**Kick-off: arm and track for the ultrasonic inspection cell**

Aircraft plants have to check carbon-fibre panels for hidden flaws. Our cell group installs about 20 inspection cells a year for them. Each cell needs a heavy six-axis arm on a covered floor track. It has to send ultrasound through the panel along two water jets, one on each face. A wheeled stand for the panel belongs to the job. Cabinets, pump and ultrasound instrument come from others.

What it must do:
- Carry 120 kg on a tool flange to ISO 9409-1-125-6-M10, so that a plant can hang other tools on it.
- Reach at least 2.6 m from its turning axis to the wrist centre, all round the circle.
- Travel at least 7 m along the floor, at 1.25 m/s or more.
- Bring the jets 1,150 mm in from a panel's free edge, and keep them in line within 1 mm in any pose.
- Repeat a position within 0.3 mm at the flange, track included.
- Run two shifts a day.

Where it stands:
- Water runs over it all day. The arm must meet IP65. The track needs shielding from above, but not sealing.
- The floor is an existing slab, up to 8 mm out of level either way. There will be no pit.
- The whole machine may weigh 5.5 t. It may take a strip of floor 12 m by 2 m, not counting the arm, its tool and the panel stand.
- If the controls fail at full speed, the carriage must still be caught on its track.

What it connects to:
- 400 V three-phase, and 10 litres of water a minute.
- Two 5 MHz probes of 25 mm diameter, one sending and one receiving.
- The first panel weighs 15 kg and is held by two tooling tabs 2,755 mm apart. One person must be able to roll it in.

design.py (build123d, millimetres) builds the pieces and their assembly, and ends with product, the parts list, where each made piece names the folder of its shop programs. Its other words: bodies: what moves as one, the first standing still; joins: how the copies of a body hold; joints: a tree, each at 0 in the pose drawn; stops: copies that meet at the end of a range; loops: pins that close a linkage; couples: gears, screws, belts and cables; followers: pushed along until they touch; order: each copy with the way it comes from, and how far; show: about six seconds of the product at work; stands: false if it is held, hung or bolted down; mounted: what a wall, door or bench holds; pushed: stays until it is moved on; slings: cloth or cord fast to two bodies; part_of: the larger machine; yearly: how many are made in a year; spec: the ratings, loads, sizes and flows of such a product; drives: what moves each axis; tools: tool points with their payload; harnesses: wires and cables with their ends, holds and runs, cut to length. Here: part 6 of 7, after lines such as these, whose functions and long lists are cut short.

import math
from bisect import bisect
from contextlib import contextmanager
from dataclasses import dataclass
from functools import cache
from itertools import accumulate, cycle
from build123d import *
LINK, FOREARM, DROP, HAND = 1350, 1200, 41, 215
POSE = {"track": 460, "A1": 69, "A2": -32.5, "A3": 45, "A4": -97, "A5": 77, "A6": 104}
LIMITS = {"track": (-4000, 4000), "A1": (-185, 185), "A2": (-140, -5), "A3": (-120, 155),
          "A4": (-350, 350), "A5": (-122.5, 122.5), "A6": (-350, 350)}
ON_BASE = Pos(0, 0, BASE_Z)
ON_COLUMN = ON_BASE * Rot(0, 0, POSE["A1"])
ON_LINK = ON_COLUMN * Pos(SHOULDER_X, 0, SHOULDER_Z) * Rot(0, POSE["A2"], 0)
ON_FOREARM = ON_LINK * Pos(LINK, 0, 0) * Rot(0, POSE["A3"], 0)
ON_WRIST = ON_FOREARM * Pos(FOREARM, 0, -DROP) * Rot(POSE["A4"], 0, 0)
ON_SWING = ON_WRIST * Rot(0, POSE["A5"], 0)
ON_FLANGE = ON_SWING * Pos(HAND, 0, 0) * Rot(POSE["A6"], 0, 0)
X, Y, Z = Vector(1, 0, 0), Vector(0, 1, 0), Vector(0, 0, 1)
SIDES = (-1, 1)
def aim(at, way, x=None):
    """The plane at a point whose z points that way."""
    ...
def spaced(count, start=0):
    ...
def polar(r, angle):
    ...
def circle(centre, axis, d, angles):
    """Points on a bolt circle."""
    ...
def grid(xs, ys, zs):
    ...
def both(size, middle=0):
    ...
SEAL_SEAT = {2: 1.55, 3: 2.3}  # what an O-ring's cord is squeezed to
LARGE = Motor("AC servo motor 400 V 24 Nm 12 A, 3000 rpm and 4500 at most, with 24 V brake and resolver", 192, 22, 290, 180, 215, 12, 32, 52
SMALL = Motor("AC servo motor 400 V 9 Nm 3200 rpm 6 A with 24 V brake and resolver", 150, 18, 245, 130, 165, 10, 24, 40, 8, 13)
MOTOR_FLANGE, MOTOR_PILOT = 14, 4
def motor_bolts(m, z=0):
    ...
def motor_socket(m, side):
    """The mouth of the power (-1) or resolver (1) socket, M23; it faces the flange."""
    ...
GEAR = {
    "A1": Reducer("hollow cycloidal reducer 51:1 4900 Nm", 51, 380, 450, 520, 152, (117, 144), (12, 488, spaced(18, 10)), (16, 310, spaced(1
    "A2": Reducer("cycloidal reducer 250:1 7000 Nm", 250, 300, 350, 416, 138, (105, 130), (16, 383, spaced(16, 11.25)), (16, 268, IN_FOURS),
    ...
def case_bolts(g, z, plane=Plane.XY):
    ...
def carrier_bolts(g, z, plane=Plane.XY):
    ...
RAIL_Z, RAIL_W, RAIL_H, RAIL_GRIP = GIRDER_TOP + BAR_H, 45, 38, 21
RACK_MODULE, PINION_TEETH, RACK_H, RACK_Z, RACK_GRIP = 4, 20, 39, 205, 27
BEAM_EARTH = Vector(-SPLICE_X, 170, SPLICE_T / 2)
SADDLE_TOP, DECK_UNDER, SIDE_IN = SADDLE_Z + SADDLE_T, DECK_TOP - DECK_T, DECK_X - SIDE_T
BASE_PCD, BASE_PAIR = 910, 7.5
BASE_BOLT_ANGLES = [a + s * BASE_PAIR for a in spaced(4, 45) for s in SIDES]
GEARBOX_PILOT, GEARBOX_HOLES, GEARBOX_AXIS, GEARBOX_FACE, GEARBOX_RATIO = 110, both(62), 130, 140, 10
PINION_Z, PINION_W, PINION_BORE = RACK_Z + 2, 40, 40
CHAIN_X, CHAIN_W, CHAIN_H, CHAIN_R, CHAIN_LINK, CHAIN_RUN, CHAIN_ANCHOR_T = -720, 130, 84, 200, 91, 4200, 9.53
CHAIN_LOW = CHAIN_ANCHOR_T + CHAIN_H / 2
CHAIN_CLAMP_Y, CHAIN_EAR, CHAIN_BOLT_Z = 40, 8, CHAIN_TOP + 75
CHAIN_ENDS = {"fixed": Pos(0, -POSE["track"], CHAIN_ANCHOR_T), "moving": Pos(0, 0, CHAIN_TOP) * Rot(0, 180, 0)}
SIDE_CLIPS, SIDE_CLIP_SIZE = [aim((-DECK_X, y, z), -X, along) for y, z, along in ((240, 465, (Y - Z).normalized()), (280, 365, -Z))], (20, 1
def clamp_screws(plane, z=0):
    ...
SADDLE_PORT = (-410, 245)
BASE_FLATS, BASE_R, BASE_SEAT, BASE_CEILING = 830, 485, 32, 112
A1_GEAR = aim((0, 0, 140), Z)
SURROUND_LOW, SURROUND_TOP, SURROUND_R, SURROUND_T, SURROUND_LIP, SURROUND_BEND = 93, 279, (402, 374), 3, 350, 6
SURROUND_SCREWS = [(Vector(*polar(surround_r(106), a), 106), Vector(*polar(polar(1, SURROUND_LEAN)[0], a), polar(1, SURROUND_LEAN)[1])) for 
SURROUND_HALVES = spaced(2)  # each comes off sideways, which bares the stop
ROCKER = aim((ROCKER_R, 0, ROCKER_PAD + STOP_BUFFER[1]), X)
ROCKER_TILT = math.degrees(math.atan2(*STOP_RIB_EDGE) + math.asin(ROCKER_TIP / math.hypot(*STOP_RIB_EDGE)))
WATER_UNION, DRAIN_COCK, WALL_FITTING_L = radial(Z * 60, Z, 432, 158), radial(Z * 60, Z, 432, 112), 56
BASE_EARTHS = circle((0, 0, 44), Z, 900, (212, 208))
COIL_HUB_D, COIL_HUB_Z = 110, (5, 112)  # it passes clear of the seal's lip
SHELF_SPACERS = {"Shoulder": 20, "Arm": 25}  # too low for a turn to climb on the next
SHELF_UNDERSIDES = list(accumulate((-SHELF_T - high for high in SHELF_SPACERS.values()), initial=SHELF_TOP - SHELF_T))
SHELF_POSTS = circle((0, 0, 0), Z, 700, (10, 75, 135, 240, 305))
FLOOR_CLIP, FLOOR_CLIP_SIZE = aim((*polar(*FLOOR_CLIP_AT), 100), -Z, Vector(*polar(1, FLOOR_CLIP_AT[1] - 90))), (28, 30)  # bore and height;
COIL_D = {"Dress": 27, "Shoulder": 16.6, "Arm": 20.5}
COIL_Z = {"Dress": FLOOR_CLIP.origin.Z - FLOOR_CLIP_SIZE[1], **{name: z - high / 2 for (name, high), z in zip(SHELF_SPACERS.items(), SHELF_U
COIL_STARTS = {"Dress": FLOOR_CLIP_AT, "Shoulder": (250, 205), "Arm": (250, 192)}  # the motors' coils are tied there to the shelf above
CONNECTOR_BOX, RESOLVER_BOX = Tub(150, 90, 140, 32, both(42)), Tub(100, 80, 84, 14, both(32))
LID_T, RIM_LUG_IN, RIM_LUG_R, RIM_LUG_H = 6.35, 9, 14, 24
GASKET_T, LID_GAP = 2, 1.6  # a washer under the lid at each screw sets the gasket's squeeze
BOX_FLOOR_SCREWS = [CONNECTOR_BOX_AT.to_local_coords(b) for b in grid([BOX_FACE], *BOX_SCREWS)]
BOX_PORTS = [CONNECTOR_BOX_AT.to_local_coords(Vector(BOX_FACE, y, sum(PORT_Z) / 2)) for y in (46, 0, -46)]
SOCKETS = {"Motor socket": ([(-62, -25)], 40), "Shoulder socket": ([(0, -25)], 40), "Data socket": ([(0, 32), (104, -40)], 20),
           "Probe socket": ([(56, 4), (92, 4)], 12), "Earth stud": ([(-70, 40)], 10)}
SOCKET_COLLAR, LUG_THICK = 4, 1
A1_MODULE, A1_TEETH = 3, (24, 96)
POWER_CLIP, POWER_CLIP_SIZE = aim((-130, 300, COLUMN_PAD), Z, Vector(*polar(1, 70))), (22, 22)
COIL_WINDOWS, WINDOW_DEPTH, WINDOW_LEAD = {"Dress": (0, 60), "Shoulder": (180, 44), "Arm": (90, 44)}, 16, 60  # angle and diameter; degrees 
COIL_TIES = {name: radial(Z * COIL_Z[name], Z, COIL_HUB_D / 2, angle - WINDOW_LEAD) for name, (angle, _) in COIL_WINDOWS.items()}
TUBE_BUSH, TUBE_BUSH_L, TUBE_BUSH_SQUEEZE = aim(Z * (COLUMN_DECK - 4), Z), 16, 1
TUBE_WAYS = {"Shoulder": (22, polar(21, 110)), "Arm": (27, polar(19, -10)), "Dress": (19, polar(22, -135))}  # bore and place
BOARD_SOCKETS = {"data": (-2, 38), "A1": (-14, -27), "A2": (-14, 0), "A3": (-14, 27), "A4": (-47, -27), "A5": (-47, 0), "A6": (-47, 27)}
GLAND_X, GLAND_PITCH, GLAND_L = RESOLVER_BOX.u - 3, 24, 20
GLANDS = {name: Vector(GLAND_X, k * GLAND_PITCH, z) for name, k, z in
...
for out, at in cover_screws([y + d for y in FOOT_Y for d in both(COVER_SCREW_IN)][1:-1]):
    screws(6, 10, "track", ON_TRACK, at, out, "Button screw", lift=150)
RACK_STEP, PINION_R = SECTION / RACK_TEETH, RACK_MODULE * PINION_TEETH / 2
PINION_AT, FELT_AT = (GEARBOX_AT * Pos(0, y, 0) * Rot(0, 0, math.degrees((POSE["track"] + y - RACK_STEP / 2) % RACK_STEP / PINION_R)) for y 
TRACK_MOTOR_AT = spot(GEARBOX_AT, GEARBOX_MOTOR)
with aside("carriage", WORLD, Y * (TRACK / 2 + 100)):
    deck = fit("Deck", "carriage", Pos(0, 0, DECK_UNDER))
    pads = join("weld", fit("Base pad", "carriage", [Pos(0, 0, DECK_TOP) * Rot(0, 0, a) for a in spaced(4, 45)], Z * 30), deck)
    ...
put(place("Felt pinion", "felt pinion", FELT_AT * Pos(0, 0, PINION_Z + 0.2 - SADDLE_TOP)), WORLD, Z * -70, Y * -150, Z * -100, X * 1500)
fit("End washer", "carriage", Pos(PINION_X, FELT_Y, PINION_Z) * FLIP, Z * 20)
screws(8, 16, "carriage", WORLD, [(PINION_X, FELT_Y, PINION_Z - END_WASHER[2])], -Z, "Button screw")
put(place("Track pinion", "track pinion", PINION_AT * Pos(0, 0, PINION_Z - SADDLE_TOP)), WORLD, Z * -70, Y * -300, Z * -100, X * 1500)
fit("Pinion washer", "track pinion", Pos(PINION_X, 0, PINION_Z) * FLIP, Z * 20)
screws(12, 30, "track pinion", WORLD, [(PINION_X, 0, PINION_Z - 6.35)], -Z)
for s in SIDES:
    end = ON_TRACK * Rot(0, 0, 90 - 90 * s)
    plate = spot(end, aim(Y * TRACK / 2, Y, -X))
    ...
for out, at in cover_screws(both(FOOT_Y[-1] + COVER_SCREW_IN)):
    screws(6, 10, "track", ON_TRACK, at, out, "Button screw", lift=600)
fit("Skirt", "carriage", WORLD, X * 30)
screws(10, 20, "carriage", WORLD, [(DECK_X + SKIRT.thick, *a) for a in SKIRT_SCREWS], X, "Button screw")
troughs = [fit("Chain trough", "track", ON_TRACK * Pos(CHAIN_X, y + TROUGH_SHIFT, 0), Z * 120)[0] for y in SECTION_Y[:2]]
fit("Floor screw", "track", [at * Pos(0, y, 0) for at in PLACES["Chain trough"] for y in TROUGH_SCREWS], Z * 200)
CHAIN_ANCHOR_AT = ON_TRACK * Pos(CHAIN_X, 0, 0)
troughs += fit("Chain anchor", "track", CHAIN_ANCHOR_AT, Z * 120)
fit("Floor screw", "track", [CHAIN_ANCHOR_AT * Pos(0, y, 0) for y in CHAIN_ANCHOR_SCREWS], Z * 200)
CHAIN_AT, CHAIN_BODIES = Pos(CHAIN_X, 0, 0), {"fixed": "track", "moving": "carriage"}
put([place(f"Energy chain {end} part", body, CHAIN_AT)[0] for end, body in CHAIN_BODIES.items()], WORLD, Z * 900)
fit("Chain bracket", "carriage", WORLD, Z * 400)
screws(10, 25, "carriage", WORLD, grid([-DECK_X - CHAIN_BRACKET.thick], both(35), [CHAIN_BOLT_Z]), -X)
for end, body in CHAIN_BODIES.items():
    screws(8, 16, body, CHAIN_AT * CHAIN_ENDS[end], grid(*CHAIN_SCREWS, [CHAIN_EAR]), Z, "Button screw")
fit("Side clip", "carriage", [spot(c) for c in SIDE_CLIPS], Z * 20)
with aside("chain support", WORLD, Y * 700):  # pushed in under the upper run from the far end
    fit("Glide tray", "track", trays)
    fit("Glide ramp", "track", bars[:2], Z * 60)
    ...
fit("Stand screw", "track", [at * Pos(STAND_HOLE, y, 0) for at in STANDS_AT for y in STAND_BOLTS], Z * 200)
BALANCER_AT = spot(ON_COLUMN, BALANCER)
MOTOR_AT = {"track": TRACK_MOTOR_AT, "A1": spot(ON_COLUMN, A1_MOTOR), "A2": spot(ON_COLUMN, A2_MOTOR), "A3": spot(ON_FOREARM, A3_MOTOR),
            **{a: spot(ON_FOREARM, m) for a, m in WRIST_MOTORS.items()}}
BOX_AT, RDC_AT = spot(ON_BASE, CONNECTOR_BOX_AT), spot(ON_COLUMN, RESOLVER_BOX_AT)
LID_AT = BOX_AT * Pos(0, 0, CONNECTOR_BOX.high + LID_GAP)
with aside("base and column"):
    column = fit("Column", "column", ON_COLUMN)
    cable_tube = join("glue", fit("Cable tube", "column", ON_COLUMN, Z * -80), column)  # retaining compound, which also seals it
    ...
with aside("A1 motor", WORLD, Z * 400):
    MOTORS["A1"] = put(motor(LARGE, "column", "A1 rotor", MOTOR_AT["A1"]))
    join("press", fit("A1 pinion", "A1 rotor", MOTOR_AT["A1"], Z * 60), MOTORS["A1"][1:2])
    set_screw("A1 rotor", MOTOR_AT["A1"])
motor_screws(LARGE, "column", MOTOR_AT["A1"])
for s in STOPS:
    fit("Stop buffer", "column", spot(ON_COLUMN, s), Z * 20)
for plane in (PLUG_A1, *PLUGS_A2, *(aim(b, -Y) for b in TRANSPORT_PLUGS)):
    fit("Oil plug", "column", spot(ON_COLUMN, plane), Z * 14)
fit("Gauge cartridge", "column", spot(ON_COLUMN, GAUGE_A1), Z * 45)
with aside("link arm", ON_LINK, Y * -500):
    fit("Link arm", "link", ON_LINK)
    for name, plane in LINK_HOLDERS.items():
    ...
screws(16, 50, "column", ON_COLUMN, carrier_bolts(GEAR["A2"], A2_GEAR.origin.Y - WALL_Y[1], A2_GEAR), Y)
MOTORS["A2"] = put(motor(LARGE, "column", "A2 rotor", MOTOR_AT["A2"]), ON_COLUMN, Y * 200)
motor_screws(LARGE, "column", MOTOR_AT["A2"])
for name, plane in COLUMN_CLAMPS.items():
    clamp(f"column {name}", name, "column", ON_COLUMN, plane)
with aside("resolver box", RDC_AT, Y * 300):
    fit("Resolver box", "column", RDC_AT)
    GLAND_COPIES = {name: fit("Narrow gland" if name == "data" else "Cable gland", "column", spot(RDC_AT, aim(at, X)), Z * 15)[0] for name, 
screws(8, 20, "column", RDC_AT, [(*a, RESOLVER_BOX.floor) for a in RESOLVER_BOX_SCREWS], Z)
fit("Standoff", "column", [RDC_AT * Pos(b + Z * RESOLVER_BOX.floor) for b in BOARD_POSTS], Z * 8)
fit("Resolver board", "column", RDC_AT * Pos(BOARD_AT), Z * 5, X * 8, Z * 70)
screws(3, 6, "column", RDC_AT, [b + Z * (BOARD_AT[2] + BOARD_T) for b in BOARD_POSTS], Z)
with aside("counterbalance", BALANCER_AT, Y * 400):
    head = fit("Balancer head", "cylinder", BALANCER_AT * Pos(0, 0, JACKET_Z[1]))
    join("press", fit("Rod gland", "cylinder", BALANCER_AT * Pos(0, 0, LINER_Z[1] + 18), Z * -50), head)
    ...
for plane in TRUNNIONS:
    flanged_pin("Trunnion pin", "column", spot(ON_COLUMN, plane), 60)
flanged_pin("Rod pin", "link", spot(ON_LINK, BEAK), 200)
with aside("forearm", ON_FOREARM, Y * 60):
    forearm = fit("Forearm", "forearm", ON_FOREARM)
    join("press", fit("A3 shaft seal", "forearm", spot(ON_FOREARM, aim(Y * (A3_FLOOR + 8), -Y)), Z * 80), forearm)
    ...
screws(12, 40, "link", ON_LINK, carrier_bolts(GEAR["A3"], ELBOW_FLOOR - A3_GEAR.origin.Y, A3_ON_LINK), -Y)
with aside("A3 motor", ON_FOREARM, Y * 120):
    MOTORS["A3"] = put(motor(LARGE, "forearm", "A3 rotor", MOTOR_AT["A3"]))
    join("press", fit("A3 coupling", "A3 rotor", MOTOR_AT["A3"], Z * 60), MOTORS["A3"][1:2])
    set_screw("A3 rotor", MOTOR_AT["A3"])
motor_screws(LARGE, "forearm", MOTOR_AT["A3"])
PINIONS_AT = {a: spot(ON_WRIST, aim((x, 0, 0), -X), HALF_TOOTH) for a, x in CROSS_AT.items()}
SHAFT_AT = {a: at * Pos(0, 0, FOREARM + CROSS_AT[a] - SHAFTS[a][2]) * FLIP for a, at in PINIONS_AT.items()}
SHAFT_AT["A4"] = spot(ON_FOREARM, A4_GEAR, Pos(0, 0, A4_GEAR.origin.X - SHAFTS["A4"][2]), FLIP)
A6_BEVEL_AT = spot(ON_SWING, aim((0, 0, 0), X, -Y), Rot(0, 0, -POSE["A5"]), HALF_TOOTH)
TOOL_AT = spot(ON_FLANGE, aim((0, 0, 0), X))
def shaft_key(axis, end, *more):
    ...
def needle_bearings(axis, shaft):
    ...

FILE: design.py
with aside("wrist", ON_FOREARM, X * 1050):
    wrist = fit("Wrist housing", "wrist", ON_WRIST)
    for name, planes in (("Wrist buffer", WRIST_STOPS), ("Taper plug", PLUGS_WRIST), ("Long gauge cartridge", [GAUGE_A4])):
        for plane in planes:
            fit(name, "wrist", spot(ON_WRIST, plane), Z * 90)
    with aside("swing", ON_WRIST, X * 280):
        swing = fit("Swing housing", "swing", ON_SWING)
        with aside("A6 gear", ON_SWING, X * 140):
            a6 = put(reducer("A6", ("swing", spot(ON_SWING, A6_GEAR)), ("flange", TOOL_AT * Pos(0, 0, -FLANGE_T) * FLIP), ("A6 input", A6_BEVEL_AT * Pos(0, 0, A6_GEAR.origin.X) * FLIP)))
            key("A6 input", A6_BEVEL_AT, BEARING[0], CROSS_KEYS[0])
            join("press", fit("Bevel gear", "A6 input", A6_BEVEL_AT, Z * -30), a6[2:3])
        hoop = spot(ON_SWING, aim(X * FRONT_HOOP_X, X))
        front_hoop = fit("Front hoop", "swing", hoop, Z * 40)
        fit("Washer M8", "swing", [hoop * Pos(b) for b in case_bolts(GEAR["A6"], HOOP_SEAT + HOOP_WEB)], Z * 30)
        screws(8, 40, "swing", hoop, case_bolts(GEAR["A6"], HOOP_SEAT + HOOP_WEB + WASHER_M8[2]), Z)
        with aside("tool flange", TOOL_AT, Z * 10):
            flange = fit("Tool flange", "flange", TOOL_AT)
            join("press", fit("Flange cap", "flange", TOOL_AT * Pos(0, 0, FLANGE_CAP_Z), Z * -20), flange)
            fit("Flange O-ring", "flange", TOOL_AT * Pos(0, 0, SEAL_SEAT[2] / 2 - FLANGE_T), Z * -10)
        screws(8, 16, "flange", TOOL_AT, carrier_bolts(GEAR["A6"], -FLANGE_SUNK), Z)
        join("press", fit("Flange dowel", "flange", TOOL_AT * Pos(FLANGE_DOWEL) * Pos(0, 0, -12), Z * 14), flange)
        join("press", fit("Swing seal", "swing", spot(ON_SWING, aim(Y * (SWING_SEAL_Y + 1), Y)), Z * -30), swing)
        swing_bearing = bearing("Swing bearing", spot(ON_SWING, aim(Y * (SWING_Y[0] + 1), Y)), "wrist", "swing", Z * -14)
        join("press", swing_bearing[1:], swing)
        fit("Keeper ring", "wrist", spot(ON_WRIST, aim(Y * (SWING_Y[0] + 1), -Y)), Z * 10)
    a5 = put(reducer("A5", ("wrist", spot(ON_WRIST, A5_GEAR)), ("swing", spot(ON_SWING, A5_GEAR)), ("A5 input", spot(ON_WRIST, A5_GEAR))), ON_WRIST, Y * 120)
    fit("Gauge cartridge", "wrist", spot(ON_WRIST, GAUGE_A5), Z * 45)
    screws(8, 35, "wrist", ON_WRIST, case_bolts(GEAR["A5"], GEAR["A5"].flange_z[1], A5_GEAR), Y)
    screws(10, 90, "swing", ON_SWING, carrier_bolts(GEAR["A5"], GEAR["A5"].length, A5_GEAR), Y)
    with aside("inner shafts", ON_WRIST, X * -160):
        a5_shaft = fit("A5 shaft", "A5 shaft", SHAFT_AT["A5"])
        needle_bearings("A5", a5_shaft)
        front_bearing = bearing("Front bearing", PINIONS_AT["A5"] * Pos(0, 0, BEVEL_BACK), "A5 shaft", "wrist", Z * -120)
        join("press", front_bearing, a5_shaft + wrist)
        shaft_key("A5", 1)
        join("press", fit("A5 bevel pinion", "A5 shaft", PINIONS_AT["A5"], Z * -95), a5_shaft)
        cup = join("press", fit("Bearing cup", "A5 shaft", PINIONS_AT["A6"], Z * -30), a5_shaft)
        a6_shaft = fit("A6 shaft", "A6 shaft", SHAFT_AT["A6"], Z * 1200)
        join("press", bearing("Pinion bearing", PINIONS_AT["A6"] * Pos(0, 0, BEVEL_BACK + PINION_SHIM[2]), "A6 shaft", "A5 shaft", Z * -45), a6_shaft + cup)
        fit("Pinion shim", "A6 shaft", PINIONS_AT["A6"] * Pos(0, 0, BEVEL_BACK), Z * -35)
        shaft_key("A6", 1)
        join("press", fit("A6 bevel pinion", "A6 shaft", PINIONS_AT["A6"], Z * -30), a6_shaft)
    fit("Bearing shim", "wrist", spot(ON_WRIST, aim(A4_ON_WRIST.origin, X)), Z * -1100)
    for name, plane in CARTRIDGES.items():
        at = spot(ON_WRIST, plane)
        with aside(name, at, Z * 140):
            cartridge = fit("Cartridge", "wrist", at)
            rings = [bearing("Bearing", at * Pos(0, 0, z), name, "wrist", Z * s * 20) for z, s in ((BEVEL_BACK, -1), (CARTRIDGE_TOP - BEARING[2], 1))]
            shaft = fit("Cross shaft", name, at, Z * 100)
            for pair in rings:
                join("press", pair, shaft + cartridge)
            for z in CROSS_KEYS:
                key(name, at, BEARING[0], z)
            join("press", fit("Bevel gear", name, at, Z * -30), shaft)
        screws(6, 20, "wrist", ON_WRIST, cartridge_screws(plane, CARTRIDGE_TOP), plane.z_dir)
        join("press", fit("Wrist gear", name, at, Z * 45), shaft)
        end_screw(name, at)
    join("press", swing_bearing[:1], cartridge)  # a sliding fit, so that the cartridge draws out
    at = spot(ON_WRIST, aim((0, 0, 0), Y))
    key("A5 input", at, BEARING[0], CROSS_KEYS[1])
    join("press", fit("A5 wheel", "A5 input", at, Z * 40), a5[2:3])
    end_screw("A5 input", at)
    for name, plane in IDLERS.items():
        at = spot(ON_WRIST, plane)
        spacer = fit("Idler spacer", "wrist", at, Z * 60)
        screws(6, 20, "wrist", ON_WRIST, idler_screws(plane, CHEEK_FLOOR + IDLER_FOOT[1]), plane.z_dir)
        with aside(name, at, Z * 70):
            idler = fit(name, name, at * Rot(0, 0, 180 / (SPUR_LARGE if name == "A5 idler" else SPUR_SMALL)))
            pair = bearing("Bearing", at * Pos(0, 0, SPUR_Y[0] + 2), "wrist", name, Z * 25)
            pin = join("press", fit("Idler pin", "wrist", at, Z * 70), wrist + spacer)
            join("press", pair, pin + idler)
    for s in SIDES:
        at = spot(ON_WRIST, aim(Y * s * CHEEK_Y[1], Y * s))
        fit("Wrist cover", "wrist", at, Z * 10)
        screws(6, 16, "wrist", at, [b + Z * WRIST_COVER_T for b in COVER_SCREWS], Z, "Button screw")
    fit("Rear hoop", "wrist", spot(ON_WRIST, aim(X * WRIST_BACK, -X)), Z * 1100)
    fit("Hoop washer", "wrist", [spot(ON_WRIST, aim(b - X * HOOP_T, -X)) for b in HOOP_SCREWS], Z * 10)
    screws(6, 25, "wrist", ON_WRIST, [b - X * (HOOP_T + HOOP_WASHER[2]) for b in HOOP_SCREWS], -X)
    a4 = put(reducer("A4", ("forearm", spot(ON_FOREARM, A4_GEAR)), ("wrist", spot(ON_WRIST, A4_ON_WRIST)), ("A4 shaft", spot(ON_FOREARM, A4_GEAR))), ON_WRIST, X * -1100)
    screws(10, 110, "wrist", ON_WRIST, carrier_bolts(GEAR["A4"], GEAR["A4"].length, A4_ON_WRIST), -X)
    with aside("outer shaft", ON_WRIST, X * -1100):
        a4_shaft = join("press", fit("A4 shaft", "A4 shaft", SHAFT_AT["A4"]), a4[2:3])
        join("press", fit("Seal sleeve", "A4 shaft", SHAFT_AT["A4"] * Pos(0, 0, A4_WALL[0] - SHAFTS["A4"][2]), Z * 100), a4_shaft)
        needle_bearings("A4", a4_shaft)
        shaft_key("A4", 1)
for b in case_bolts(GEAR["A4"], GEAR["A4"].flange_z[0], A4_GEAR):
    screws(10, 40, "forearm", ON_FOREARM, [b], X, then=(X + Vector(0, b.Y, b.Z + DROP).normalized()) * 400)
join("press", bearing("Rear bearing", spot(ON_FOREARM, aim((REAR_BEARING_X, 0, -DROP), X)), "A4 shaft", "forearm", Z * -150), a4_shaft + forearm)
fit("Hoop washer", "forearm", [spot(ON_FOREARM, aim(b, -X)) for b in RETAINERS], Z * 140)
screws(6, 12, "forearm", ON_FOREARM, [b - X * HOOP_WASHER[2] for b in RETAINERS], -X, "Button screw", lift=130)
for axis, shaft, s in (("A4", a4_shaft, -1), ("A5", a5_shaft, 1)):
    shaft_key(axis, 0, X * -130)
    join("press", fit(f"{axis} pulley", f"{axis} shaft", SHAFT_AT[axis], Z * -130), shaft)
    at = spot(ON_FOREARM, PULLEY_CARRIERS[axis])
    with aside(f"{axis} pulley carrier", ON_FOREARM, X * -130):
        carrier = fit("Pulley carrier", "forearm", at)
        rings = [bearing("Pulley bearing", at * Pos(0, 0, z), f"{axis} rotor", "forearm", Z * end * 40) for z, end in zip(PULLEY_BEARINGS_Z, SIDES)]
        pulley = fit("Motor pulley", f"{axis} rotor", at * Pos(0, 0, MOTOR_PULLEY_FROM), Z * 100)
        for pair in rings:
            join("press", pair, pulley + carrier)
    put(place("Belt", "forearm", spot(ON_FOREARM, aim((PULLEY_X[axis] + 1, 0, -DROP), X, Z * s))), in_place="threaded")
    fit("Clamp washer", "forearm", [spot(at, aim(b, -Z)) for b in circle(Z * -CARRIER_FLOOR, Z, *CARRIER_SCREWS)], Z * 30)
    screws(8, 30, "forearm", at, circle(Z * -(CARRIER_FLOOR + CLAMP_WASHER[2]), Z, *CARRIER_SCREWS), -Z)
    MOTORS[axis] = put(motor(SMALL, "forearm", f"{axis} rotor", MOTOR_AT[axis]), ON_FOREARM, X * -130)
    screws(SMALL.screw, 35, "forearm", MOTOR_AT[axis], motor_bolts(SMALL, -MOTOR_FLANGE), -Z)
A6_ROTOR_AT = SHAFT_AT["A6"] * Pos(0, 0, TAIL - SHAFTS["A6"][2])
shaft_key("A6", 0, X * -80)
COUPLING_AT = A6_ROTOR_AT * Pos(0, 0, COUPLING_FROM + COUPLING_HUB + COUPLING_GAP / 2)
coupling = join("press", fit("A6 coupling", "A6 shaft", COUPLING_AT * FLIP, Z * 90), a6_shaft)
with aside("A6 motor", ON_FOREARM, X * -350):
    MOTORS["A6"] = put(motor(SMALL, "forearm", "A6 shaft", MOTOR_AT["A6"], A6_ROTOR_AT))
    motor_hub = join("press", fit("A6 motor hub", "A6 shaft", COUPLING_AT, Z * 30), MOTORS["A6"][1:2])
    join("press", fit("A6 spider", "A6 shaft", COUPLING_AT, Z * 20), motor_hub + coupling)
motor_screws(SMALL, "forearm", MOTOR_AT["A6"])

fit("Cable tray", "forearm", ON_FOREARM * Pos(0, 0, TRAY_Z), Z * 20)
screws(8, 25, "forearm", ON_FOREARM, [b + Z * TRAY_T for b in TRAY_SCREWS], Z)
for name, plane in LINK_CLAMPS.items():
    clamp(f"link {name}", "dress", "link", ON_LINK, plane)
for name, plane in TRAY_CLAMPS.items():
    clamp(f"tray {name}", name, "forearm", ON_FOREARM, plane, Y * -600 if plane.z_dir.Z < 0 else None)
for name, plane in (("Swivel clamp", SWIVEL_AT), ("Breakout", BREAKOUT_AT)):
    fit(name, "forearm", spot(ON_FOREARM, plane), Z * 20)
    screws(8, 20, "forearm", ON_FOREARM, clamp_screws(plane, CLAMP_FOOT), Z)
fit("Valve block", "forearm", spot(ON_FOREARM, VALVE_AT), Z * 20)
screws(8, 20, "forearm", spot(ON_FOREARM, VALVE_AT), grid(VALVE_SCREWS, [0], [CLAMP_FOOT]), Z)
COUPLERS_AT = [spot(ON_FOREARM, COUPLER_AT, aim(b, X)) for b in COUPLERS]
fit("Coupler bracket", "forearm", spot(ON_FOREARM, COUPLER_AT), Z * 20)
screws(6, 12, "forearm", spot(ON_FOREARM, COUPLER_AT), [b + Z * COUPLER_BRACKET.thick for b in COUPLER_SCREWS], Z, "Button screw")
fit("Probe socket", "forearm", COUPLERS_AT, Z * 16)
fit("Probe socket nut", "forearm", [at * Pos(0, 0, -COUPLER_BRACKET.thick) for at in COUPLERS_AT], Z * -14)

box = fit("Connector box", "carriage", BOX_AT, Z * 30)
for name, ports in (("Cable entry", BOX_PORTS[::2]), ("Narrow entry", BOX_PORTS[1:2])):
    join("press", fit(name, "carriage", [BOX_AT * Pos(b + Z * CONNECTOR_BOX.floor) for b in ports], Z * 150), box)
screws(8, 20, "carriage", BOX_AT, [b + Z * CONNECTOR_BOX.floor for b in BOX_FLOOR_SCREWS], Z, lift=CONNECTOR_BOX.high)
for name, z in zip(SHELF_SPACERS, SHELF_UNDERSIDES):
    fit("Cable shelf", "carriage", ON_BASE * Pos(0, 0, z), Z * -60)
    fit(f"{name} coil post", "carriage", [spot(ON_BASE, aim(b + Z * z, -Z)) for b in SHELF_POSTS], Z * 60)
fit("Cable shelf", "carriage", ON_BASE * Pos(0, 0, SHELF_UNDERSIDES[-1]), Z * -60)
screws(8, 16, "carriage", ON_BASE, [b + Z * SHELF_UNDERSIDES[-1] for b in SHELF_POSTS], -Z, "Button screw")
put_group("arm", WORLD, Z * 60)
for pair in zip(BASE_BOLT_ANGLES[::2], BASE_BOLT_ANGLES[1::2]):
    screws(24, 60, "carriage", ON_BASE, circle((0, 0, BASE_SEAT), Z, BASE_PCD, pair), Z, "Bolt")
for half in (ON_BASE * Rot(0, 0, a) for a in SURROUND_HALVES):
    fit("Base surround", "carriage", half, Y * 450)
    for at, out in SURROUND_SCREWS:
        screws(6, 12, "carriage", half, [at + out * SURROUND_T], out, "Button screw")

# The sleeve is wrapped round the wrist, closed along its seam and strapped onto the rear hoop; an elastic cord binds it to the front one
sleeve = put(place("Wrist sleeve", "wrist", ON_SWING), in_place="tied")
join("tie", put(place("Rear strap", "wrist", spot(ON_WRIST, aim(X * (WRIST_BACK - 32), X))), in_place="tied"), sleeve)
join("tie", put(place("Cuff cord", "swing", spot(ON_SWING, aim(X * (CUFF - CUFF_CORD_D / 2), X))), in_place="tied"), front_hoop)

RING_AT = spot(ON_SWING, aim(X * HAND, X))
feed_through = put(place("Feed-through hub", "flange", TOOL_AT) + place("Feed-through ring", "swing", RING_AT), TOOL_AT, Z * 50)
join("press", fit("Flange dowel", "flange", TOOL_AT * Pos(YOKE_DOWEL + Z * (HUB_T - 12)), Z * 14), feed_through[:1])
screws(5, 16, "swing", RING_AT, circle((0, 0, RING_FOOT[1]), Z, *RING_SCREWS), Z, lift=60)
screws(10, 35, "flange", TOOL_AT, circle((0, 0, HUB_T - 14), Z, FLANGE_PCD, FLANGE_SCREWS), Z)
HEADS_AT = {name: ON_FLANGE * Pos(LEGS[name][0], 0, JET_Z) * Rot(0, 0, a) for name, a in (("inner", 0), ("outer", 180))}
with aside("yoke", ON_FLANGE, X * 30):  # TIG welded in a jig
    cross = fit("Cross tube", "flange", spot(ON_FLANGE, aim(Z * CROSS_Z, X)))
    for (name, (x, d)), s, end in zip(LEGS.items(), (1, -1), CROSS_X):
        this_leg = join("weld", fit(f"{name.title()} leg", "flange", ON_FLANGE * Pos(x, 0, 0), Z * -80), cross)
        foot = aim((x, 0, CROSS_Z - abs(BRACE_APEX[name] - x)), (X * s + Z).normalized(), Z - X * s)
        join("weld", fit(f"{name.title()} brace", "flange", spot(ON_FLANGE, foot), X * -40), cross + this_leg)
        join("weld", fit("Tube cap", "flange", spot(ON_FLANGE, aim((end, 0, CROSS_Z), X * -s)), Z * 10), cross)
        join("weld", fit("Lifting eye", "flange", spot(ON_FLANGE, aim((x, EYE_T / 2, CROSS_Z + CROSS_D / 2), -Y)), Y * 10), cross)
        if name == "inner":
            hub = join("weld", fit("Yoke block", "flange", ON_FLANGE, Z * -1000), this_leg)
            join("weld", fit("Block cap", "flange", spot(ON_FLANGE, aim(X * YOKE_BLOCK_X[1], X)), Z * 10), hub)
            join("weld", fit("Yoke plate", "flange", TOOL_AT * Pos(0, 0, HUB_T), Z * -10), hub)
            inner_leg = this_leg
        at = HEADS_AT[name] * Pos(0, 0, JET_DROP)
        sole = join("weld", fit("Sole plate", "flange", at, Z * -10), this_leg)
        join("weld", fit("Sole gusset", "flange", spot(at, aim((d / 2, SOLE_T / 2, SOLE_T), -Y)), X * 20), sole + this_leg)
    for name, at in HEADS_AT.items():
        jet = spot(at, aim(X * NOZZLE_X, X))
        studs = [at * Pos(b) for b in grid(*SOLE_SCREWS, [0])]
        with aside(f"{name} head", at, Z * -50):
            chamber = fit("Nozzle body", "flange", at)
            fit("Head stud", "flange", [b * Pos(0, 0, BODY_Z[1] - HEAD_STUD_IN + HEAD_STUD_L) for b in studs], Z * 30)
            fit("Nut M8", "flange", [b * Pos(0, 0, JET_DROP - CLAMP_WASHER[2]) * FLIP for b in studs], Z * -40)
            fit("Clamp washer", "flange", [b * Pos(0, 0, JET_DROP - CLAMP_WASHER[2]) for b in studs], Z * 40)
        for part, z in (("Clamp washer", 0), ("Nut M8", CLAMP_WASHER[2])):
            fit(part, "flange", [b * Pos(0, 0, JET_DROP + SOLE_T + z) for b in studs], Z * 200, Y * 400)
        fit("Probe O-ring", "flange", jet * Pos(0, 0, -PROBE_SUNK - SEAL_SEAT[3] / 2), Z * 100)
        fit("Probe", "flange", jet * Pos(0, 0, -PROBE_SUNK), Z * 195)
        join("press", fit("Flow straightener", "flange", jet, Z * 40), chamber)
        fit("Nozzle O-ring", "flange", jet * Pos(0, 0, -SEAL_SEAT[2] / 2), Z * 10)
        fit("Hose fitting", "flange", spot(at, aim(WATER_PORT, -Z)), Z * 12)
    for at in HEADS_AT.values():
        jet = spot(at, aim(X * NOZZLE_X, X))
        fit("Nozzle", "flange", jet, Z * 10)
        screws(5, 20, "flange", jet, circle((0, 0, 8), Z, *NOZZLE_SCREWS), Z, lift=100, then=X * 400)
screws(10, 40, "flange", TOOL_AT, circle((0, 0, YOKE_BLOCK_X[0]), Z, *YOKE_SCREWS), Z)
MATCHING_AT = spot(PLACES["Inner leg"][0], MATCHING_BOX)
fit("Matching box", "flange", MATCHING_AT, Z * 20)
screws(4, 10, "flange", MATCHING_AT, grid(MATCHING_SCREWS, [0], [4]), Z)
for z in LEG_TIES:
    join("tie", put(place("Leg tie", "flange", PLACES["Inner leg"][0] * Pos(0, 0, z)), in_place="tied"), inner_leg)

lid_seal("Connector gasket", "carriage", BOX_AT, CONNECTOR_BOX)
with aside("connector lid", BOX_AT, Z * 40):
    fit("Connector lid", "carriage", LID_AT)
    for name, (places, _) in SOCKETS.items():
        fit(name, "carriage", [LID_AT * Pos(*a, LID_T) for a in places], Z * 16)
        fit(name + " nut", "carriage", [LID_AT * Pos(*a) for a in places], Z * -14)
screws(6, 20, "carriage", LID_AT, CONNECTOR_BOX.screws(LID_T), Z, "Button screw")
LID_EARTH = Vector(*SOCKETS["Earth stud"][0][0], LID_T + SOCKET_COLLAR)
fit("Nut M10", "carriage", LID_AT * Pos(LID_EARTH + Z * LUG_THICK), Z * 20)
screws(8, 12, "carriage", ON_BASE, [b + Z * LUG_THICK for b in BASE_EARTHS], Z)
lid_seal("Resolver gasket", "column", RDC_AT, RESOLVER_BOX)

fit("Resolver lid", "column", RDC_AT * Pos(0, 0, RESOLVER_BOX.high + LID_GAP), Z * 20)
screws(6, 20, "column", RDC_AT, RESOLVER_BOX.screws(RESOLVER_BOX.high + LID_GAP + LID_T), Z, "Button screw")

# Fixture: wheeled in under the yoke with its panel
castors = []
with aside("fixture", WORLD, Y * -60):
    middle = FIXTURE_Z + PROFILE
    fit("Cross profile", "track", [Pos(sum(FIXTURE_X) / 2, y, middle) for y in CROSS_PROFILE_Y])
    for number, (x, y) in enumerate(UPRIGHTS, 1):
        fit("Slot nut", "track", [Pos(x + dx, y, FIXTURE_TOP - 4) for dx in (*POST_FOOT_SCREWS, *both(POST_BLOCK[0] / 2 + ANGLE_HOLE))], X * 700)
        with aside(f"upright {number}", WORLD, Z * 20):
            fit("Upright", "track", Pos(x, y, FIXTURE_TOP + POST_BLOCK[2]))
            for at in (Pos(x, y, FIXTURE_TOP), Pos(x, y, UPRIGHT_TOP) * FLIP):
                fit("Post block", "track", at, Z * -10)
                screws(12, 50, "track", at, [(0, 0, 13)], -Z)
        screws(8, 50, "track", Pos(x, y, FIXTURE_TOP), grid(POST_FOOT_SCREWS, [0], [POST_BLOCK[2]]), Z)
        for at in (Pos(x, y, FIXTURE_TOP) * Rot(0, 0, a) * Pos(POST_BLOCK[0] / 2, 0, 0) for a in spaced(2)):
            fit("Angle bracket", "track", at, Z * 50)
            screws(6, 16, "track", at, [(ANGLE_T, 0, ANGLE_HOLE)], X, "Button screw")
            screws(8, 20, "track", at, [(ANGLE_HOLE, 0, ANGLE_T)], Z)
    for x, s in zip(FIXTURE_X, SIDES):
        fit("Long profile", "track", Pos(x, 0, middle), X * s * 20)
        screws(12, 70, "track", Pos(x, 0, middle), [(s * PROFILE / 2, y, z) for y, z in FRAME_SCREWS[::3]], X * s)
        fit("Clamping lever", "track", [spot(aim((x + s * PROFILE / 2, y, middle + z), X * s, Z * -s)) for y, z in FRAME_SCREWS[1:3]], Z * 75)
        fit("Slot nut", "track", [Pos(x, y, FIXTURE_Z + 4) * Rot(180, 0, 90) for y in CROSS_PROFILE_Y], X * 3000)
        castors += fit("Castor", "track", [Pos(x, y, FIXTURE_Z) for y in CROSS_PROFILE_Y], Z * -30)
    fit("Panel", "track", WORLD, Z * 30)
    for x, y in UPRIGHTS:
        screws(8, 55, "track", Pos(x, y, UPRIGHT_TOP), grid(POST_FOOT_SCREWS, [0], [PANEL_T]), Z)
        fit("Nut M8", "track", [Pos(x + dx, y, UPRIGHT_TOP - POST_BLOCK[2]) * FLIP for dx in POST_FOOT_SCREWS], Z * 15)

# ---------------------------------------------------------------- motion
JOINTS, COUPLES = [], []


def joint(name, on, moves, at, axis=Z, kind="hinge", **more):
    if name in LIMITS:
        more["range"] = [v - POSE[name] for v in LIMITS[name]]
    JOINTS.append({"name": name, "type": kind, "on": on, "moves": moves, "at": tuple(at.position), "axis": way(at, axis), **more})


def geared(name, on, at, drive, ratio, between, **more):
    """A shaft that turns on a body and follows another joint."""
    joint(name, on, name, at)
    COUPLES.append({"follows": name, "drive": drive, "between": between, **({"ratio": ratio} if ratio else {}), **more})


def unit(axis):
    return [f"{axis} reducer input-1", f"{axis} reducer carrier-1"]


# The ranges are the controller's, which brakes ahead of their ends. The track, A1, A2, A3 and A5 have buffers beyond them, which are renewed after a crash
joint("track", "track", "carriage", Pos(0, 0, RAIL_Z), Y, "slide")
joint("A1", "carriage", "column", spot(ON_BASE, A1_GEAR))
joint("A2", "column", "link", ON_LINK, Y)
joint("A3", "link", "forearm", ON_FOREARM * Pos(0, A3_FACE, 0), Y)
joint("A4", "forearm", "wrist", ON_FOREARM * Pos(NOSE, 0, -DROP), X)
joint("A5", "wrist", "swing", ON_WRIST, Y)
joint("A6", "swing", "flange", ON_SWING * Pos(SWING_FACE, 0, 0), X)
joint("rocker", "carriage", "rocker", spot(ON_BASE, ROCKER), range=[-2 * ROCKER_TILT, 0])
joint("cylinder", "column", "cylinder", BALANCER_AT, X, range=[-1, 24])
ROD_RANGE = [LINER_Z[0] - (BALANCER_L - EYE_SHANK - ROD_L - PISTON_L), LINER_Z[1] + SEAL_SEAT[3] - (BALANCER_L - EYE_SHANK - ROD_L)]
joint("rod", "cylinder", "rod", BALANCER_AT, Z, "slide", range=ROD_RANGE)
geared("track pinion", "carriage", PINION_AT, "track", 360 / PINION_TEETH / RACK_STEP, ["Track pinion-1", "Rack-3"], unit=True)
geared("felt pinion", "carriage", FELT_AT * Pos(0, 0, PINION_Z - SADDLE_TOP), "track", 360 / PINION_TEETH / RACK_STEP, ["Felt pinion-1", "Rack-3"], unit=True)
geared("track rotor", "carriage", TRACK_MOTOR_AT, "track pinion", GEARBOX_RATIO, ["Track gearbox input-1", "Track gearbox shaft-1"], unit=True)
geared("A1 wheel", "column", spot(ON_COLUMN, A1_GEAR), "A1", GEAR["A1"].ratio, unit("A1"), unit=True)
geared("A1 rotor", "column", MOTOR_AT["A1"], "A1 wheel", A1_TEETH[1] / A1_TEETH[0], ["A1 pinion-1", "A1 wheel-1"])
geared("A2 rotor", "column", MOTOR_AT["A2"], "A2", GEAR["A2"].ratio, ["A2 reducer input-1", "A2 reducer cover-1"], unit=True)
geared("A3 rotor", "forearm", MOTOR_AT["A3"], "A3", GEAR["A3"].ratio, unit("A3"), unit=True)
# Each wrist train follows its own axis alone. In truth A4 also turns the A5 and A6 motors, and A5 turns the A6 train, each 1:1
geared("A4 shaft", "forearm", SHAFT_AT["A4"], "A4", -GEAR["A4"].ratio, unit("A4"), unit=True)
geared("A4 rotor", "forearm", MOTOR_AT["A4"], "A4 shaft", 0, ["Motor pulley-1", "A4 pulley-1"], belt="Belt-1")
geared("A5 input", "wrist", spot(ON_WRIST, A5_GEAR), "A5", -GEAR["A5"].ratio, unit("A5"), unit=True)
geared("A5 idler", "wrist", spot(ON_WRIST, IDLERS["A5 idler"]), "A5 input", -1, ["A5 idler-1", "A5 wheel-1"])
geared("A5 cross", "wrist", spot(ON_WRIST, CARTRIDGES["A5 cross"]), "A5 idler", -SPUR_LARGE / SPUR_SMALL, ["Wrist gear-1", "A5 idler-1"])
geared("A5 shaft", "wrist", PINIONS_AT["A5"], "A5 cross", -1, ["A5 bevel pinion-1", "Bevel gear-2"])
geared("A5 rotor", "forearm", MOTOR_AT["A5"], "A5 shaft", 0, ["Motor pulley-2", "A5 pulley-1"], belt="Belt-2")
geared("A6 input", "swing", A6_BEVEL_AT, "A6", -GEAR["A6"].ratio, unit("A6"), unit=True)
geared("A6 centre", "wrist", spot(ON_WRIST, CARTRIDGES["A6 centre"]), "A6 input", -1, ["Bevel gear-4", "Bevel gear-1"])
geared("A6 idler", "wrist", spot(ON_WRIST, IDLERS["A6 idler"]), "A6 centre", -1, ["A6 idler-1", "Wrist gear-3"])
geared("A6 cross", "wrist", spot(ON_WRIST, CARTRIDGES["A6 cross"]), "A6 idler", -1, ["Wrist gear-2", "A6 idler-1"])
geared("A6 shaft", "wrist", PINIONS_AT["A6"], "A6 cross", -1, ["A6 bevel pinion-1", "Bevel gear-3"])

# (rated, peak, speed) at each joint: the motor's torque through its gearing at 80% (the track's at 90%); the peak is what the reducer bears
RATINGS = {"track": (5400, 14000, 1450), "A1": (3900, 9800, 105), "A2": (4800, 12000, 101), "A3": (3850, 9300, 107),
           "A4": (1010, 2500, 136), "A5": (1060, 2500, 129), "A6": (620, 1500, 206)}

# ---------------------------------------------------------------- wiring
# The cabinet is left out. It holds an amplifier and a brake output for each of the seven motors, and the stop circuit,
# which the cell's gates and stop buttons open: it removes torque, drops the brakes and shuts the water valves.
# Its main switch, the mains fuses and a 2 A fuse in each 24 V output protect all cables.
#   earth             6 mm2 to bare seats on the base casting and on the beam; a strap from the base to the lid; a core in each motor's cable
#   400 V, 12 A each  amplifiers -> chain -> track motor; -> X30 -> A1, A2; -> X32 -> A3
#   400 V, 6 A each   amplifiers -> chain -> X32 -> main conduit -> A4, A5, A6
#   24 V, 1 A each    brake outputs -> two cores of each motor's cable
#   24 V, 0.3 A       control supply and RS-485 -> X31 -> resolver board -> resolvers and thermistors of A1 to A6
#   24 V, 0.1 A       safety inputs -> chain -> both overtravel switches; the track's resolver goes to its own amplifier
#   24 V, 0.4 A each  valve outputs -> X33 -> dress conduit -> valve block, beside the water hose and the probes' coax
#   5 MHz             instrument -> chain -> lid -> dress conduit -> couplers on the tray -> feed-through -> probes
DATA_NETS, VALVE_NETS = ["+24V", "GND", "RS485_A", "RS485_B"], ["VALVE1", "VALVE2", "VALVE3", "VALVE_0V"]
COLOURS = ["white", "brown", "green", "yellow", "grey", "pink", "blue", "red"]  # DIN 47100
MOTOR_SETS = {"X30": ("A1", "A2"), "X32": ("A3", "A4", "A5", "A6")}
MOTOR_CABLES = {LARGE: (2.5, 12), SMALL: (1.5, 10)}  # section of the cores, and diameter
LID_SOCKETS = {"X32": ("Motor socket", 0, "M40 24"), "X30": ("Shoulder socket", 0, "M40 12"), "X31": ("Data socket", 0, "M17 4"), "X33": ("Data socket", 1, "M17 4"),
               "send": ("Probe socket", 0, "BNC"), "receive": ("Probe socket", 1, "BNC")}


def resolver_nets(axis):
    return ["EXC", "GND", f"{axis}_SIN", "GND", f"{axis}_COS", "GND", f"{axis}_TEMP", "GND"]


def motor_of(axis):
    return SMALL if axis in WRIST_MOTORS else LARGE


def motor_cores(axis, here=0, there=0):
    """In the order of an M23 servo insert, 5 + PE: its leading earth contact is the third."""
    u, v, w = ((f"{axis}_{phase}", "black", 12 if motor_of(axis) is LARGE else 6) for phase in "UVW")
    cores = [u, v, ("PE", "green-yellow", 0), (f"{axis}_BRAKE+", "red", 1), (f"{axis}_BRAKE-", "blue", 1), w]
    return [[net, str(here + k), str(there + k), colour, a] for k, (net, colour, a) in enumerate(cores, 1)]


def motor_cable(axis, start, first_pin=0):
    size, d = MOTOR_CABLES[motor_of(axis)]
    return {"kind": f"6x{size} screened robot cable", "d": d, "from": start, "to": f"{axis} power", "cores": motor_cores(axis, first_pin)}


def loose_cores(socket):
    """Jackets and screens end in the tube's bush. The fine-stranded cores cross A1 as a coil in a conduit, inside the earthed base, and loop in the connector box."""
    return [[net, f"{socket}.{pin}", f"jackets.{pin}", f"{MOTOR_CABLES[motor_of(a)][0]} mm2 {colour} PTFE flex 600 V", amps]
            for k, a in enumerate(MOTOR_SETS[socket]) for net, pin, _, colour, amps in motor_cores(a, 6 * k)]


def signal_cable(start, end, nets, amps=0.1):
    return {"kind": f"{len(nets)}x0.25 screened robot cable", "d": 6.8 if len(nets) > 4 else 5.3, "from": start, "to": end,
            "cores": [[net, str(k), str(k), colour, amps] for k, (net, colour) in enumerate(zip(nets, COLOURS), 1)]}


def from_cabinet(*cables):
    """Gives each core a terminal of its own; the heavy phases are thicker among the chain's many wires."""
    for terminal, core in enumerate((core for cable in cables for core in cable.get("cores", [])), 1):
        core[1] = str(terminal)
        core[3] += " 4 mm2" * (core[4] > 10)
    return list(cables)


def hose(start, end):
    return {"kind": "PU hose 10x8", "d": 10, "from": start, "to": end}


def coax(start, end):
    return {"kind": "coax robot cable", "d": 5, "from": start, "to": end}


def plug(copy, by, frame, at, out, **ways):
    return {"on": copy, "by": by, "at": point(frame, at), "out": way(frame, out), **{k: way(frame, v) for k, v in ways.items()}}


def motor_plugs(*axes, only=""):
    """M23 plugs: straight where they lie along the forearm's side, and angled elsewhere."""
    exits = {"A4": {}, "A6": {}, "A5": {"exit": (X + Y).normalized()}}
    return {f"{a} {what}": plug(MOTORS[a][0], by, MOTOR_AT[a], motor_socket(motor_of(a), side), Z, **exits.get(a, {"exit": Y})) | {"keyed": "numbered sleeves"}
            for a in axes for what, by, side in (("power", "M23 6", -1), ("resolver", "M23 8", 1)) if only in what}


def lid_plugs(names, outside):
    """The inner ends' inserts are drawn through their sockets and latched from outside."""
    ends = {}
    for name in names:
        piece, k, by = LID_SOCKETS[name]
        copy = f"{piece}-{len(PLACES[piece]) - len(SOCKETS[piece][0]) + k + 1}"
        ends[name] = plug(copy, by, LID_AT, (*SOCKETS[piece][0][k], LID_T + (22 if outside else -14)), Z if outside else -Z) | {"keyed": "coded inserts"}
        if not outside:
            ends[name] |= {"fitted_in_place": True} | ({"after": "@connector lid", "on": "Connector lid-1", "drawn": copy} if by[0] == "M" else {})
    return ends


def fork(frame, at, along, **hold):
    return {"at": point(frame, at), "along": way(frame, Vector(along).normalized()), **hold}


def entry(kind, k):
    return fork(PLACES[f"{kind} entry"][k - 1], (0, 0, 0), Z, by=f"{kind} entry-{k}")


def glands(*names):
    return {f"gland {n}": fork(RDC_AT, GLANDS[n] + X * GLAND_L / 3, X, by=GLAND_COPIES[n]) for n in names}


def wall_plug(name, outside):
    return plug(f"{name}-1", "fitting", PLACES[name][0], Z * (26 if outside else -WALL_FITTING_L), Z if outside else -Z)


def coupler_plugs(names, z):
    return {name: plug(f"Probe socket-{k}", "BNC", at, Z * z, (Z * z).normalized()) | {"keyed": "coloured boots"} for k, (name, at) in enumerate(zip(names, COUPLERS_AT), 1)}


def led(frame, *points):
    return [point(frame, p) for p in points]


def board_plugs(*names):
    return {f"board {n}": {"board": "Resolver board-1", "ref": f"J{list(BOARD_SOCKETS).index(n) + 1}", "fitted_in_place": True, "keyed": "numbered sleeves"} for n in names}


def tube_way(name):
    return fork(spot(ON_COLUMN, TUBE_BUSH), (*TUBE_WAYS[name][1], -TUBE_BUSH_L / 2), Z, by="Tube bush-1")


def jackets(name):
    return fork(spot(ON_COLUMN, TUBE_BUSH), (*TUBE_WAYS[name][1], -TUBE_BUSH_L - 4), Z, by="strip", body="column")


def shelf_tie(name):
    k, (r, angle) = list(SHELF_SPACERS).index(name), COIL_STARTS[name]
    return fork(ON_BASE, (*polar(r, angle), SHELF_UNDERSIDES[k] - COIL_D[name] / 2), polar(1, angle + 90), tie=f"Cable shelf-{k + 1}")


def hub_tie(name):
    return fork(spot(ON_COLUMN, COIL_TIES[name]), Z * COIL_D[name] / 2, -Y, tie="Cable tube-1")


def coil(name, points=32):
    """From its fixed end inward over the shelf, about three turns, to its tie on the hub."""
    (outer, start), (window, _), inner = COIL_STARTS[name], COIL_WINDOWS[name], (COIL_HUB_D + COIL_D[name]) / 2
    turn = 3 * 360 + POSE["A1"] + window - WINDOW_LEAD - start
    return led(ON_BASE, *((*polar(inner + (outer - inner) * (1 - k / points) ** 2, start + turn * k / points), COIL_Z[name]) for k in range(1, points)))


def up_the_tube(name):
    """Through its window, and up inside the cable tube."""
    window, z = COIL_WINDOWS[name][0], COIL_Z[name]
    return led(ON_COLUMN, (*polar(52, window), z), (*polar(36, window + 40), z + 12), (*polar(30, window + 90), z + 55), (*polar(28, window + 170), 180), (*TUBE_WAYS[name][1], 260))


def clamps(*names):
    return {name: HOLDS[name] for name in names}


def conduit(bore, *via):
    return {"via": list(via), "cover": f"conduit {bore}"}


VALVES = spot(ON_FOREARM, VALVE_AT)

TIES = {"inner top": ("Inner leg", (148, 80, 300), Z), "cross": ("Cross tube", (500, 89, CROSS_Z), X), "outer top": ("Outer leg", (848, 86, 300), Z),
        "outer middle": ("Outer leg", (848, 86, -200), Z), "outer foot": ("Outer leg", (848, 86, -680), Z),
        "inner middle": ("Inner leg", (148, 80, -300), Z), "inner foot": ("Inner leg", (148, 80, -680), Z)}
LINES = {"water": ("fitting", hose), "signal": ("BNC", coax)}


def probe_plug(side):
    return plug(f"Probe-{list(LEGS).index(side) + 1}", "BNC", HEADS_AT[side], (0, 0, 0), -X)


def matching_plug(k):
    return plug("Matching box-1", "BNC", MATCHING_AT, MATCHING_SOCKETS[k], -X) | {"keyed": "coloured boots"}


def head_harness(side, s, coax_end, coax_way, *trunk):
    """A hose and a coax from the feed-through's hub, along the back of the yoke, to one squirter."""
    k, head = list(LEGS).index(side), HEADS_AT[side]
    ports = {what: Vector(*polar(1, HUB_PORTS[f"{side} {what}"])) for what in LINES}
    return {"name": f"{side.title()} head",
            "ends": {**{what: plug("Feed-through hub-1", LINES[what][0], TOOL_AT, out * HUB_D / 2 + Z * HUB_PORT_Z, out) | {"keyed": "coloured boots"} for what, out in ports.items()},
                     "jet": plug(f"Hose fitting-{k + 2}", "fitting", PLACES["Hose fitting"][k + 1], (-26, 0, 19), -X), "probe": coax_end},
            "holds": {name: fork(ON_FLANGE, *TIES[name][1:], by="tape", on=f"{TIES[name][0]}-1") for name in trunk[::2]},
            "runs": [["water", 310, trunk[0]], ["signal", 255, trunk[0]], {"via": list(trunk), "cover": "sleeve"},
                     [trunk[-1], 425, *led(head, (0, s * 98, 90), (-10, s * 85, -10), (15, s * 35, -52)), "jet"],
                     [trunk[-1], coax_way[0], *led(head, *coax_way[1:]), "probe"]],
            "cables": [hose("water", "jet"), coax("signal", "probe")]}


HARNESSES = [
    {"name": "Track",
     "ends": {"cabinet": {"by": "open", "at": point(CHAIN_ANCHOR_AT, 0, CHAIN_CLAMP_Y + 60, CHAIN_LOW), "out": (0, -1, 0)}, **lid_plugs(LID_SOCKETS, True), **motor_plugs("track"),
              "water": wall_plug("Water union", True), "earth": plug("Base-1", "ring M8", ON_BASE, BASE_EARTHS[0], -X, row=Z),
              **{f"limit {k}": plug(f"Limit switch-{k}", "M12 4", at, (0, 0, 72), Z) | {"keyed": "numbered sleeves"} for k, at in enumerate(PLACES["Limit switch"], 1)}},
     "holds": {**{f"{end} clamp": fork(CHAIN_AT * at, (0, CHAIN_CLAMP_Y, CHAIN_H / 2), -Y, by=f"Energy chain {end} part-1") for end, at in CHAIN_ENDS.items()},
               **{f"side {k}": fork(at, Z * SIDE_CLIP_SIZE[1], X, by=f"Side clip-{k}") for k, at in enumerate(PLACES["Side clip"], 1)},
               "fan": fork(WORLD, (-830, 230, 680), (-0.3, 0, 1)), "saddle": fork(WORLD, (SADDLE_PORT[0] + 28, SADDLE_PORT[1], SADDLE_TOP), Z)},
     "runs": [["cabinet", 60, "fixed clamp"], {"via": ["fixed clamp", 4910, "moving clamp"], "chain": True}, {"via": ["moving clamp", 365, "fan"], "cover": "ties"},
              *(["fan", mm, name] for name, mm in zip(LID_SOCKETS, (355, 400, 450, 485, 480, 500))), ["fan", 490, "water"], ["fan", 815, *led(ON_BASE, (-720, -120, -30), (-600, -245, 30)), "earth"],
              {"via": ["moving clamp", 255, (-700, 125, 475), (-645, 185, 495), "side 1", 111, "side 2", 430, (-590, 270, 255), (-505, 258, 220), (-420, 250, 250), "saddle"], "cover": "sleeve"},
              ["saddle", 250, "track power"], ["saddle", 280, "track resolver"], ["saddle", 420, "limit 1"], ["saddle", 275, "limit 2"]],
     "wires": [["PE", "cabinet.PE", "earth.1", "6 mm2 green-yellow flex"]],
     "cables": from_cabinet(
         *({"kind": f"{6 * len(axes)}x2.5 screened robot cable", "d": d, "from": "cabinet", "to": name, "cores": [c for k, a in enumerate(axes) for c in motor_cores(a, 0, 6 * k)]}
           for (name, axes), d in zip(MOTOR_SETS.items(), (18, 22.1))),
         signal_cable("cabinet", "X31", DATA_NETS, 0.3), signal_cable("cabinet", "X33", VALVE_NETS, 1.2), hose("cabinet", "water"), coax("cabinet", "send"), coax("cabinet", "receive"),
         motor_cable("track", "cabinet"), signal_cable("cabinet", "track resolver", [f"track_{n}" for n in ("R1", "R2", "S1", "S3", "S2", "S4", "T1", "T2")]),
         *(signal_cable("cabinet", f"limit {k}", ["+24V", f"LIMIT{k}_B", "GND", f"LIMIT{k}_A"]) for k in (1, 2)))},
    {"name": "Beam earth",
     "ends": {"cabinet": {"by": "open", "at": (CHAIN_X + 110, -440, 5), "out": (1, 0, 0)},
              "earth": plug(f"Splice plate-{EARTH_PLATE}", "ring M8", PLACES["Splice plate"][EARTH_PLATE - 1], BEAM_EARTH, -Y, row=-X)},
     "runs": [["cabinet", 340, "earth"]],
     "wires": [["PE", "cabinet.1", "earth.1", "6 mm2 green-yellow"]]},
    {"name": "Lid earth",
     "ends": {"base": plug("Base-1", "ring M8", ON_BASE, BASE_EARTHS[1], -X, row=Z), "lid": plug("Earth stud-1", "ring M10", LID_AT, LID_EARTH, X, row=Z)},
     "runs": [["base", 455, *led(ON_BASE, (-500, -205, 75), (-570, -120, 150)), "lid"]],
     "wires": [["PE", "base.1", "lid.1", "6 mm2 green-yellow flex"]]},
    {"name": "A1 drain", "after": "Drain cock-1",
     "ends": {"gear": plug("Hose fitting-1", "fitting", PLACES["Hose fitting"][0], (-26, 0, 19), -X), "cock": wall_plug("Drain cock", False)},
     "runs": [["gear", 265, "cock"]], "cables": [hose("gear", "cock")]},
    {"name": "Shoulder resolvers",
     "ends": {**motor_plugs("A1", "A2", only="resolver"), **board_plugs("A1", "A2")},
     "holds": {**glands("A1", "A2"), "signal": fork(ON_COLUMN, (-105, 330, 420), (0.4, 1, 0))},
     "runs": [["signal", 170, "A1 resolver"], ["signal", 560, *led(ON_COLUMN, (60, 370, 400), (250, 300, 410)), "A2 resolver"],
              ["gland A1", 145, "signal"], ["gland A2", 140, "signal"], ["gland A1", 180, "board A1"], ["gland A2", 165, "board A2"]],
     "cables": [signal_cable(f"board {a}", f"{a} resolver", resolver_nets(a)) for a in MOTOR_SETS["X30"]]},
    {"name": "Shoulder", "after": "Shoulder coil post-1",
     "ends": {**lid_plugs(("X30",), False), **motor_plugs("A1", "A2", only="power"), "jackets": jackets("Shoulder")},
     "holds": {"base": entry("Narrow", 1), "shelf": shelf_tie("Shoulder"), "hub": hub_tie("Shoulder"), "tube": tube_way("Shoulder"),
               "power": fork(spot(ON_COLUMN, POWER_CLIP), Z * POWER_CLIP_SIZE[1], X, by="Power clip-1")},
     "runs": [{"via": ["X30", 270, *led(BOX_AT, (-5, 0, 88), (-18, 50, 70), (-12, 35, 30), (0, -20, 38)), "base"], "cover": "ties"},
              {"via": ["base", 255, *led(ON_BASE, (-370, 0, 46), (-290, -25, 44)), "shelf"], "cover": "braid"}, conduit(12, "shelf", 2340, *coil("Shoulder"), "hub"),
              {"via": ["hub", 400, *up_the_tube("Shoulder"), "jackets"], "cover": "braid"}, ["jackets", 12, "tube"],
              {"via": ["tube", 420, *led(ON_COLUMN, (-50, 50, 405), (-120, 120, 385), (-135, 220, 362)), "power"], "cover": "sleeve"},
              ["power", 345, *led(ON_COLUMN, (-95, 400, 410), (-55, 410, 490)), "A1 power"], ["power", 655, *led(ON_COLUMN, (60, 350, 365), (250, 290, 380)), "A2 power"]],
     "wires": loose_cores("X30"),
     "cables": [motor_cable(a, "jackets", 6 * k) for k, a in enumerate(MOTOR_SETS["X30"])]},
    {"name": "Arm", "after": "Arm coil post-1",
     "ends": {**lid_plugs(("X32",), False), **motor_plugs(*MOTOR_SETS["X32"]), **board_plugs(*MOTOR_SETS["X32"]), "jackets": jackets("Arm")},
     "holds": {"base": entry("Cable", 1), "shelf": shelf_tie("Arm"), "hub": hub_tie("Arm"), "tube": tube_way("Arm"),
               **glands(*MOTOR_SETS["X32"]), "box": fork(ON_COLUMN, (-118, 85, 440), Y), **clamps("column main", "mouth", "window", "tray main"),
               "star": fork(spot(ON_FOREARM, BREAKOUT_AT), (-140, 0, 52), X, by="Breakout-1"), "tail": fork(ON_FOREARM, (-300, 135, 215), (0.5, 0.2, -0.8))},
     "runs": [{"via": ["X32", 270, *led(BOX_AT, (-68, 0, 88), (-90, 45, 70), (-85, 25, 30), (-55, -25, 38)), "base"], "cover": "ties"},
              {"via": ["base", 250, *led(ON_BASE, (-370, 46, 35), (-305, 32, 20)), "shelf"], "cover": "braid"}, conduit(15, "shelf", 2200, *coil("Arm"), "hub"),
              {"via": ["hub", 420, *up_the_tube("Arm"), "jackets"], "cover": "braid"}, ["jackets", 12, "tube"],
              {"via": ["tube", 285, *led(ON_COLUMN, (35, -45, 400), (85, -118, 402)), "column main"], "cover": "sleeve"},
              {"via": ["box", 455, *led(ON_COLUMN, (-110, -30, 428), (0, -110, 425)), "column main"], "cover": "sleeve"},
              conduit(42, "column main", 810, *led(ON_COLUMN, (310, -225, 392), (410, -280, 470), (400, -290, 600), (480, -288, 690)), "mouth"),
              conduit(42, "mouth", 605, "window"),
              conduit(42, "window", 1260, *led(ON_LINK, (1120, -335, 52)), *led(ON_FOREARM, (0, -420, -20), (220, -410, 65), (350, -300, 165), (300, -150, 240)), "tray main"),
              conduit(42, "tray main", 524, *led(ON_FOREARM, (90, -35, 260), (-30, -45, 266)), "star"), {"via": ["star", 365, *led(ON_FOREARM, (-430, 40, 275), (-370, 115, 265)), "tail"], "cover": "sleeve"},
              *(["tail", mm, end] for end, mm in zip(motor_plugs(*MOTOR_SETS["X32"]), (375, 335, 460, 520, 205, 160, 275, 335))),
              *(["box", outside, f"gland {a}", within, f"board {a}"] for a, outside, within in zip(MOTOR_SETS["X32"], (155, 120, 145, 170), (172, 195, 195, 195)))],
     "wires": loose_cores("X32"),
     "cables": [*(motor_cable(a, "jackets", 6 * k) for k, a in enumerate(MOTOR_SETS["X32"])),
                *(signal_cable(f"board {a}", f"{a} resolver", resolver_nets(a)) for a in MOTOR_SETS["X32"])]},
    {"name": "Dress", "after": "Narrow entry-1",
     "ends": {**lid_plugs(("X31", "X33", "send", "receive"), False), **board_plugs("data"), "water": wall_plug("Water union", False) | {"after": "Water union-1"}, **coupler_plugs(("pulser", "amplifier"), 22),
              **{name: plug("Valve block-1", by, VALVES, (92, y, z), X) | {"keyed": "coloured boots"}
                 for name, by, y, z in (("valves", "M12 4", -17, 52), ("supply", "fitting", 7, 52))}},
     "holds": {"base": entry("Cable", 2), "floor": fork(spot(ON_BASE, FLOOR_CLIP), Z * FLOOR_CLIP_SIZE[1], X, by="Cable clip-1"),
               "hub": hub_tie("Dress"), "tube": tube_way("Dress"), **glands("data"), **clamps("column dress", "link low", "link high", "tray dress")},
     "runs": [*([name, mm, "base"] for name, mm in (("X31", 200), ("X33", 185), ("send", 175), ("receive", 180))),
              {"via": ["base", 230, *led(ON_BASE, (-335, -70, 63)), "floor"], "cover": "ties"}, ["water", 350, *led(ON_BASE, (-310, 90, 68), (-315, -50, 74)), "floor"],
              conduit(20, "floor", 2270, *coil("Dress"), "hub"), {"via": ["hub", 385, *up_the_tube("Dress"), "tube"], "cover": "sleeve"},
              ["tube", 300, *led(ON_COLUMN, (-70, 0, 380), (-135, 90, 375)), "gland data"], ["gland data", 175, "board data"],
              {"via": ["tube", 425, *led(ON_COLUMN, (-30, -60, 398), (-25, -185, 398), (50, -250, 394)), "column dress"], "cover": "sleeve"},
              conduit(48, "column dress", 720, *led(ON_COLUMN, (280, -365, 400), (365, -425, 490), (395, -460, 630)), "link low"),
              conduit(48, "link low", 945, *led(ON_LINK, (420, -470, -70), (800, -405, -80)), "link high"),
              conduit(48, "link high", 1130, *led(ON_FOREARM, (0, -440, -100), (200, -490, -80), (400, -460, -45), (490, -320, 45), (475, -190, 140)), "tray dress"),
              *(["tray dress", mm, *led(ON_FOREARM, (540, 0, 165), (610, -20, 215)), name] for name, mm in (("valves", 340), ("supply", 350))),
              *(["tray dress", mm, *led(ON_FOREARM, (510, 20, 165), (590, 55, 205)), name] for name, mm in (("pulser", 360), ("amplifier", 355)))],
     "cables": [signal_cable("X31", "board data", DATA_NETS, 0.3), signal_cable("X33", "valves", VALVE_NETS, 1.2), hose("water", "supply"), coax("send", "pulser"), coax("receive", "amplifier")]},
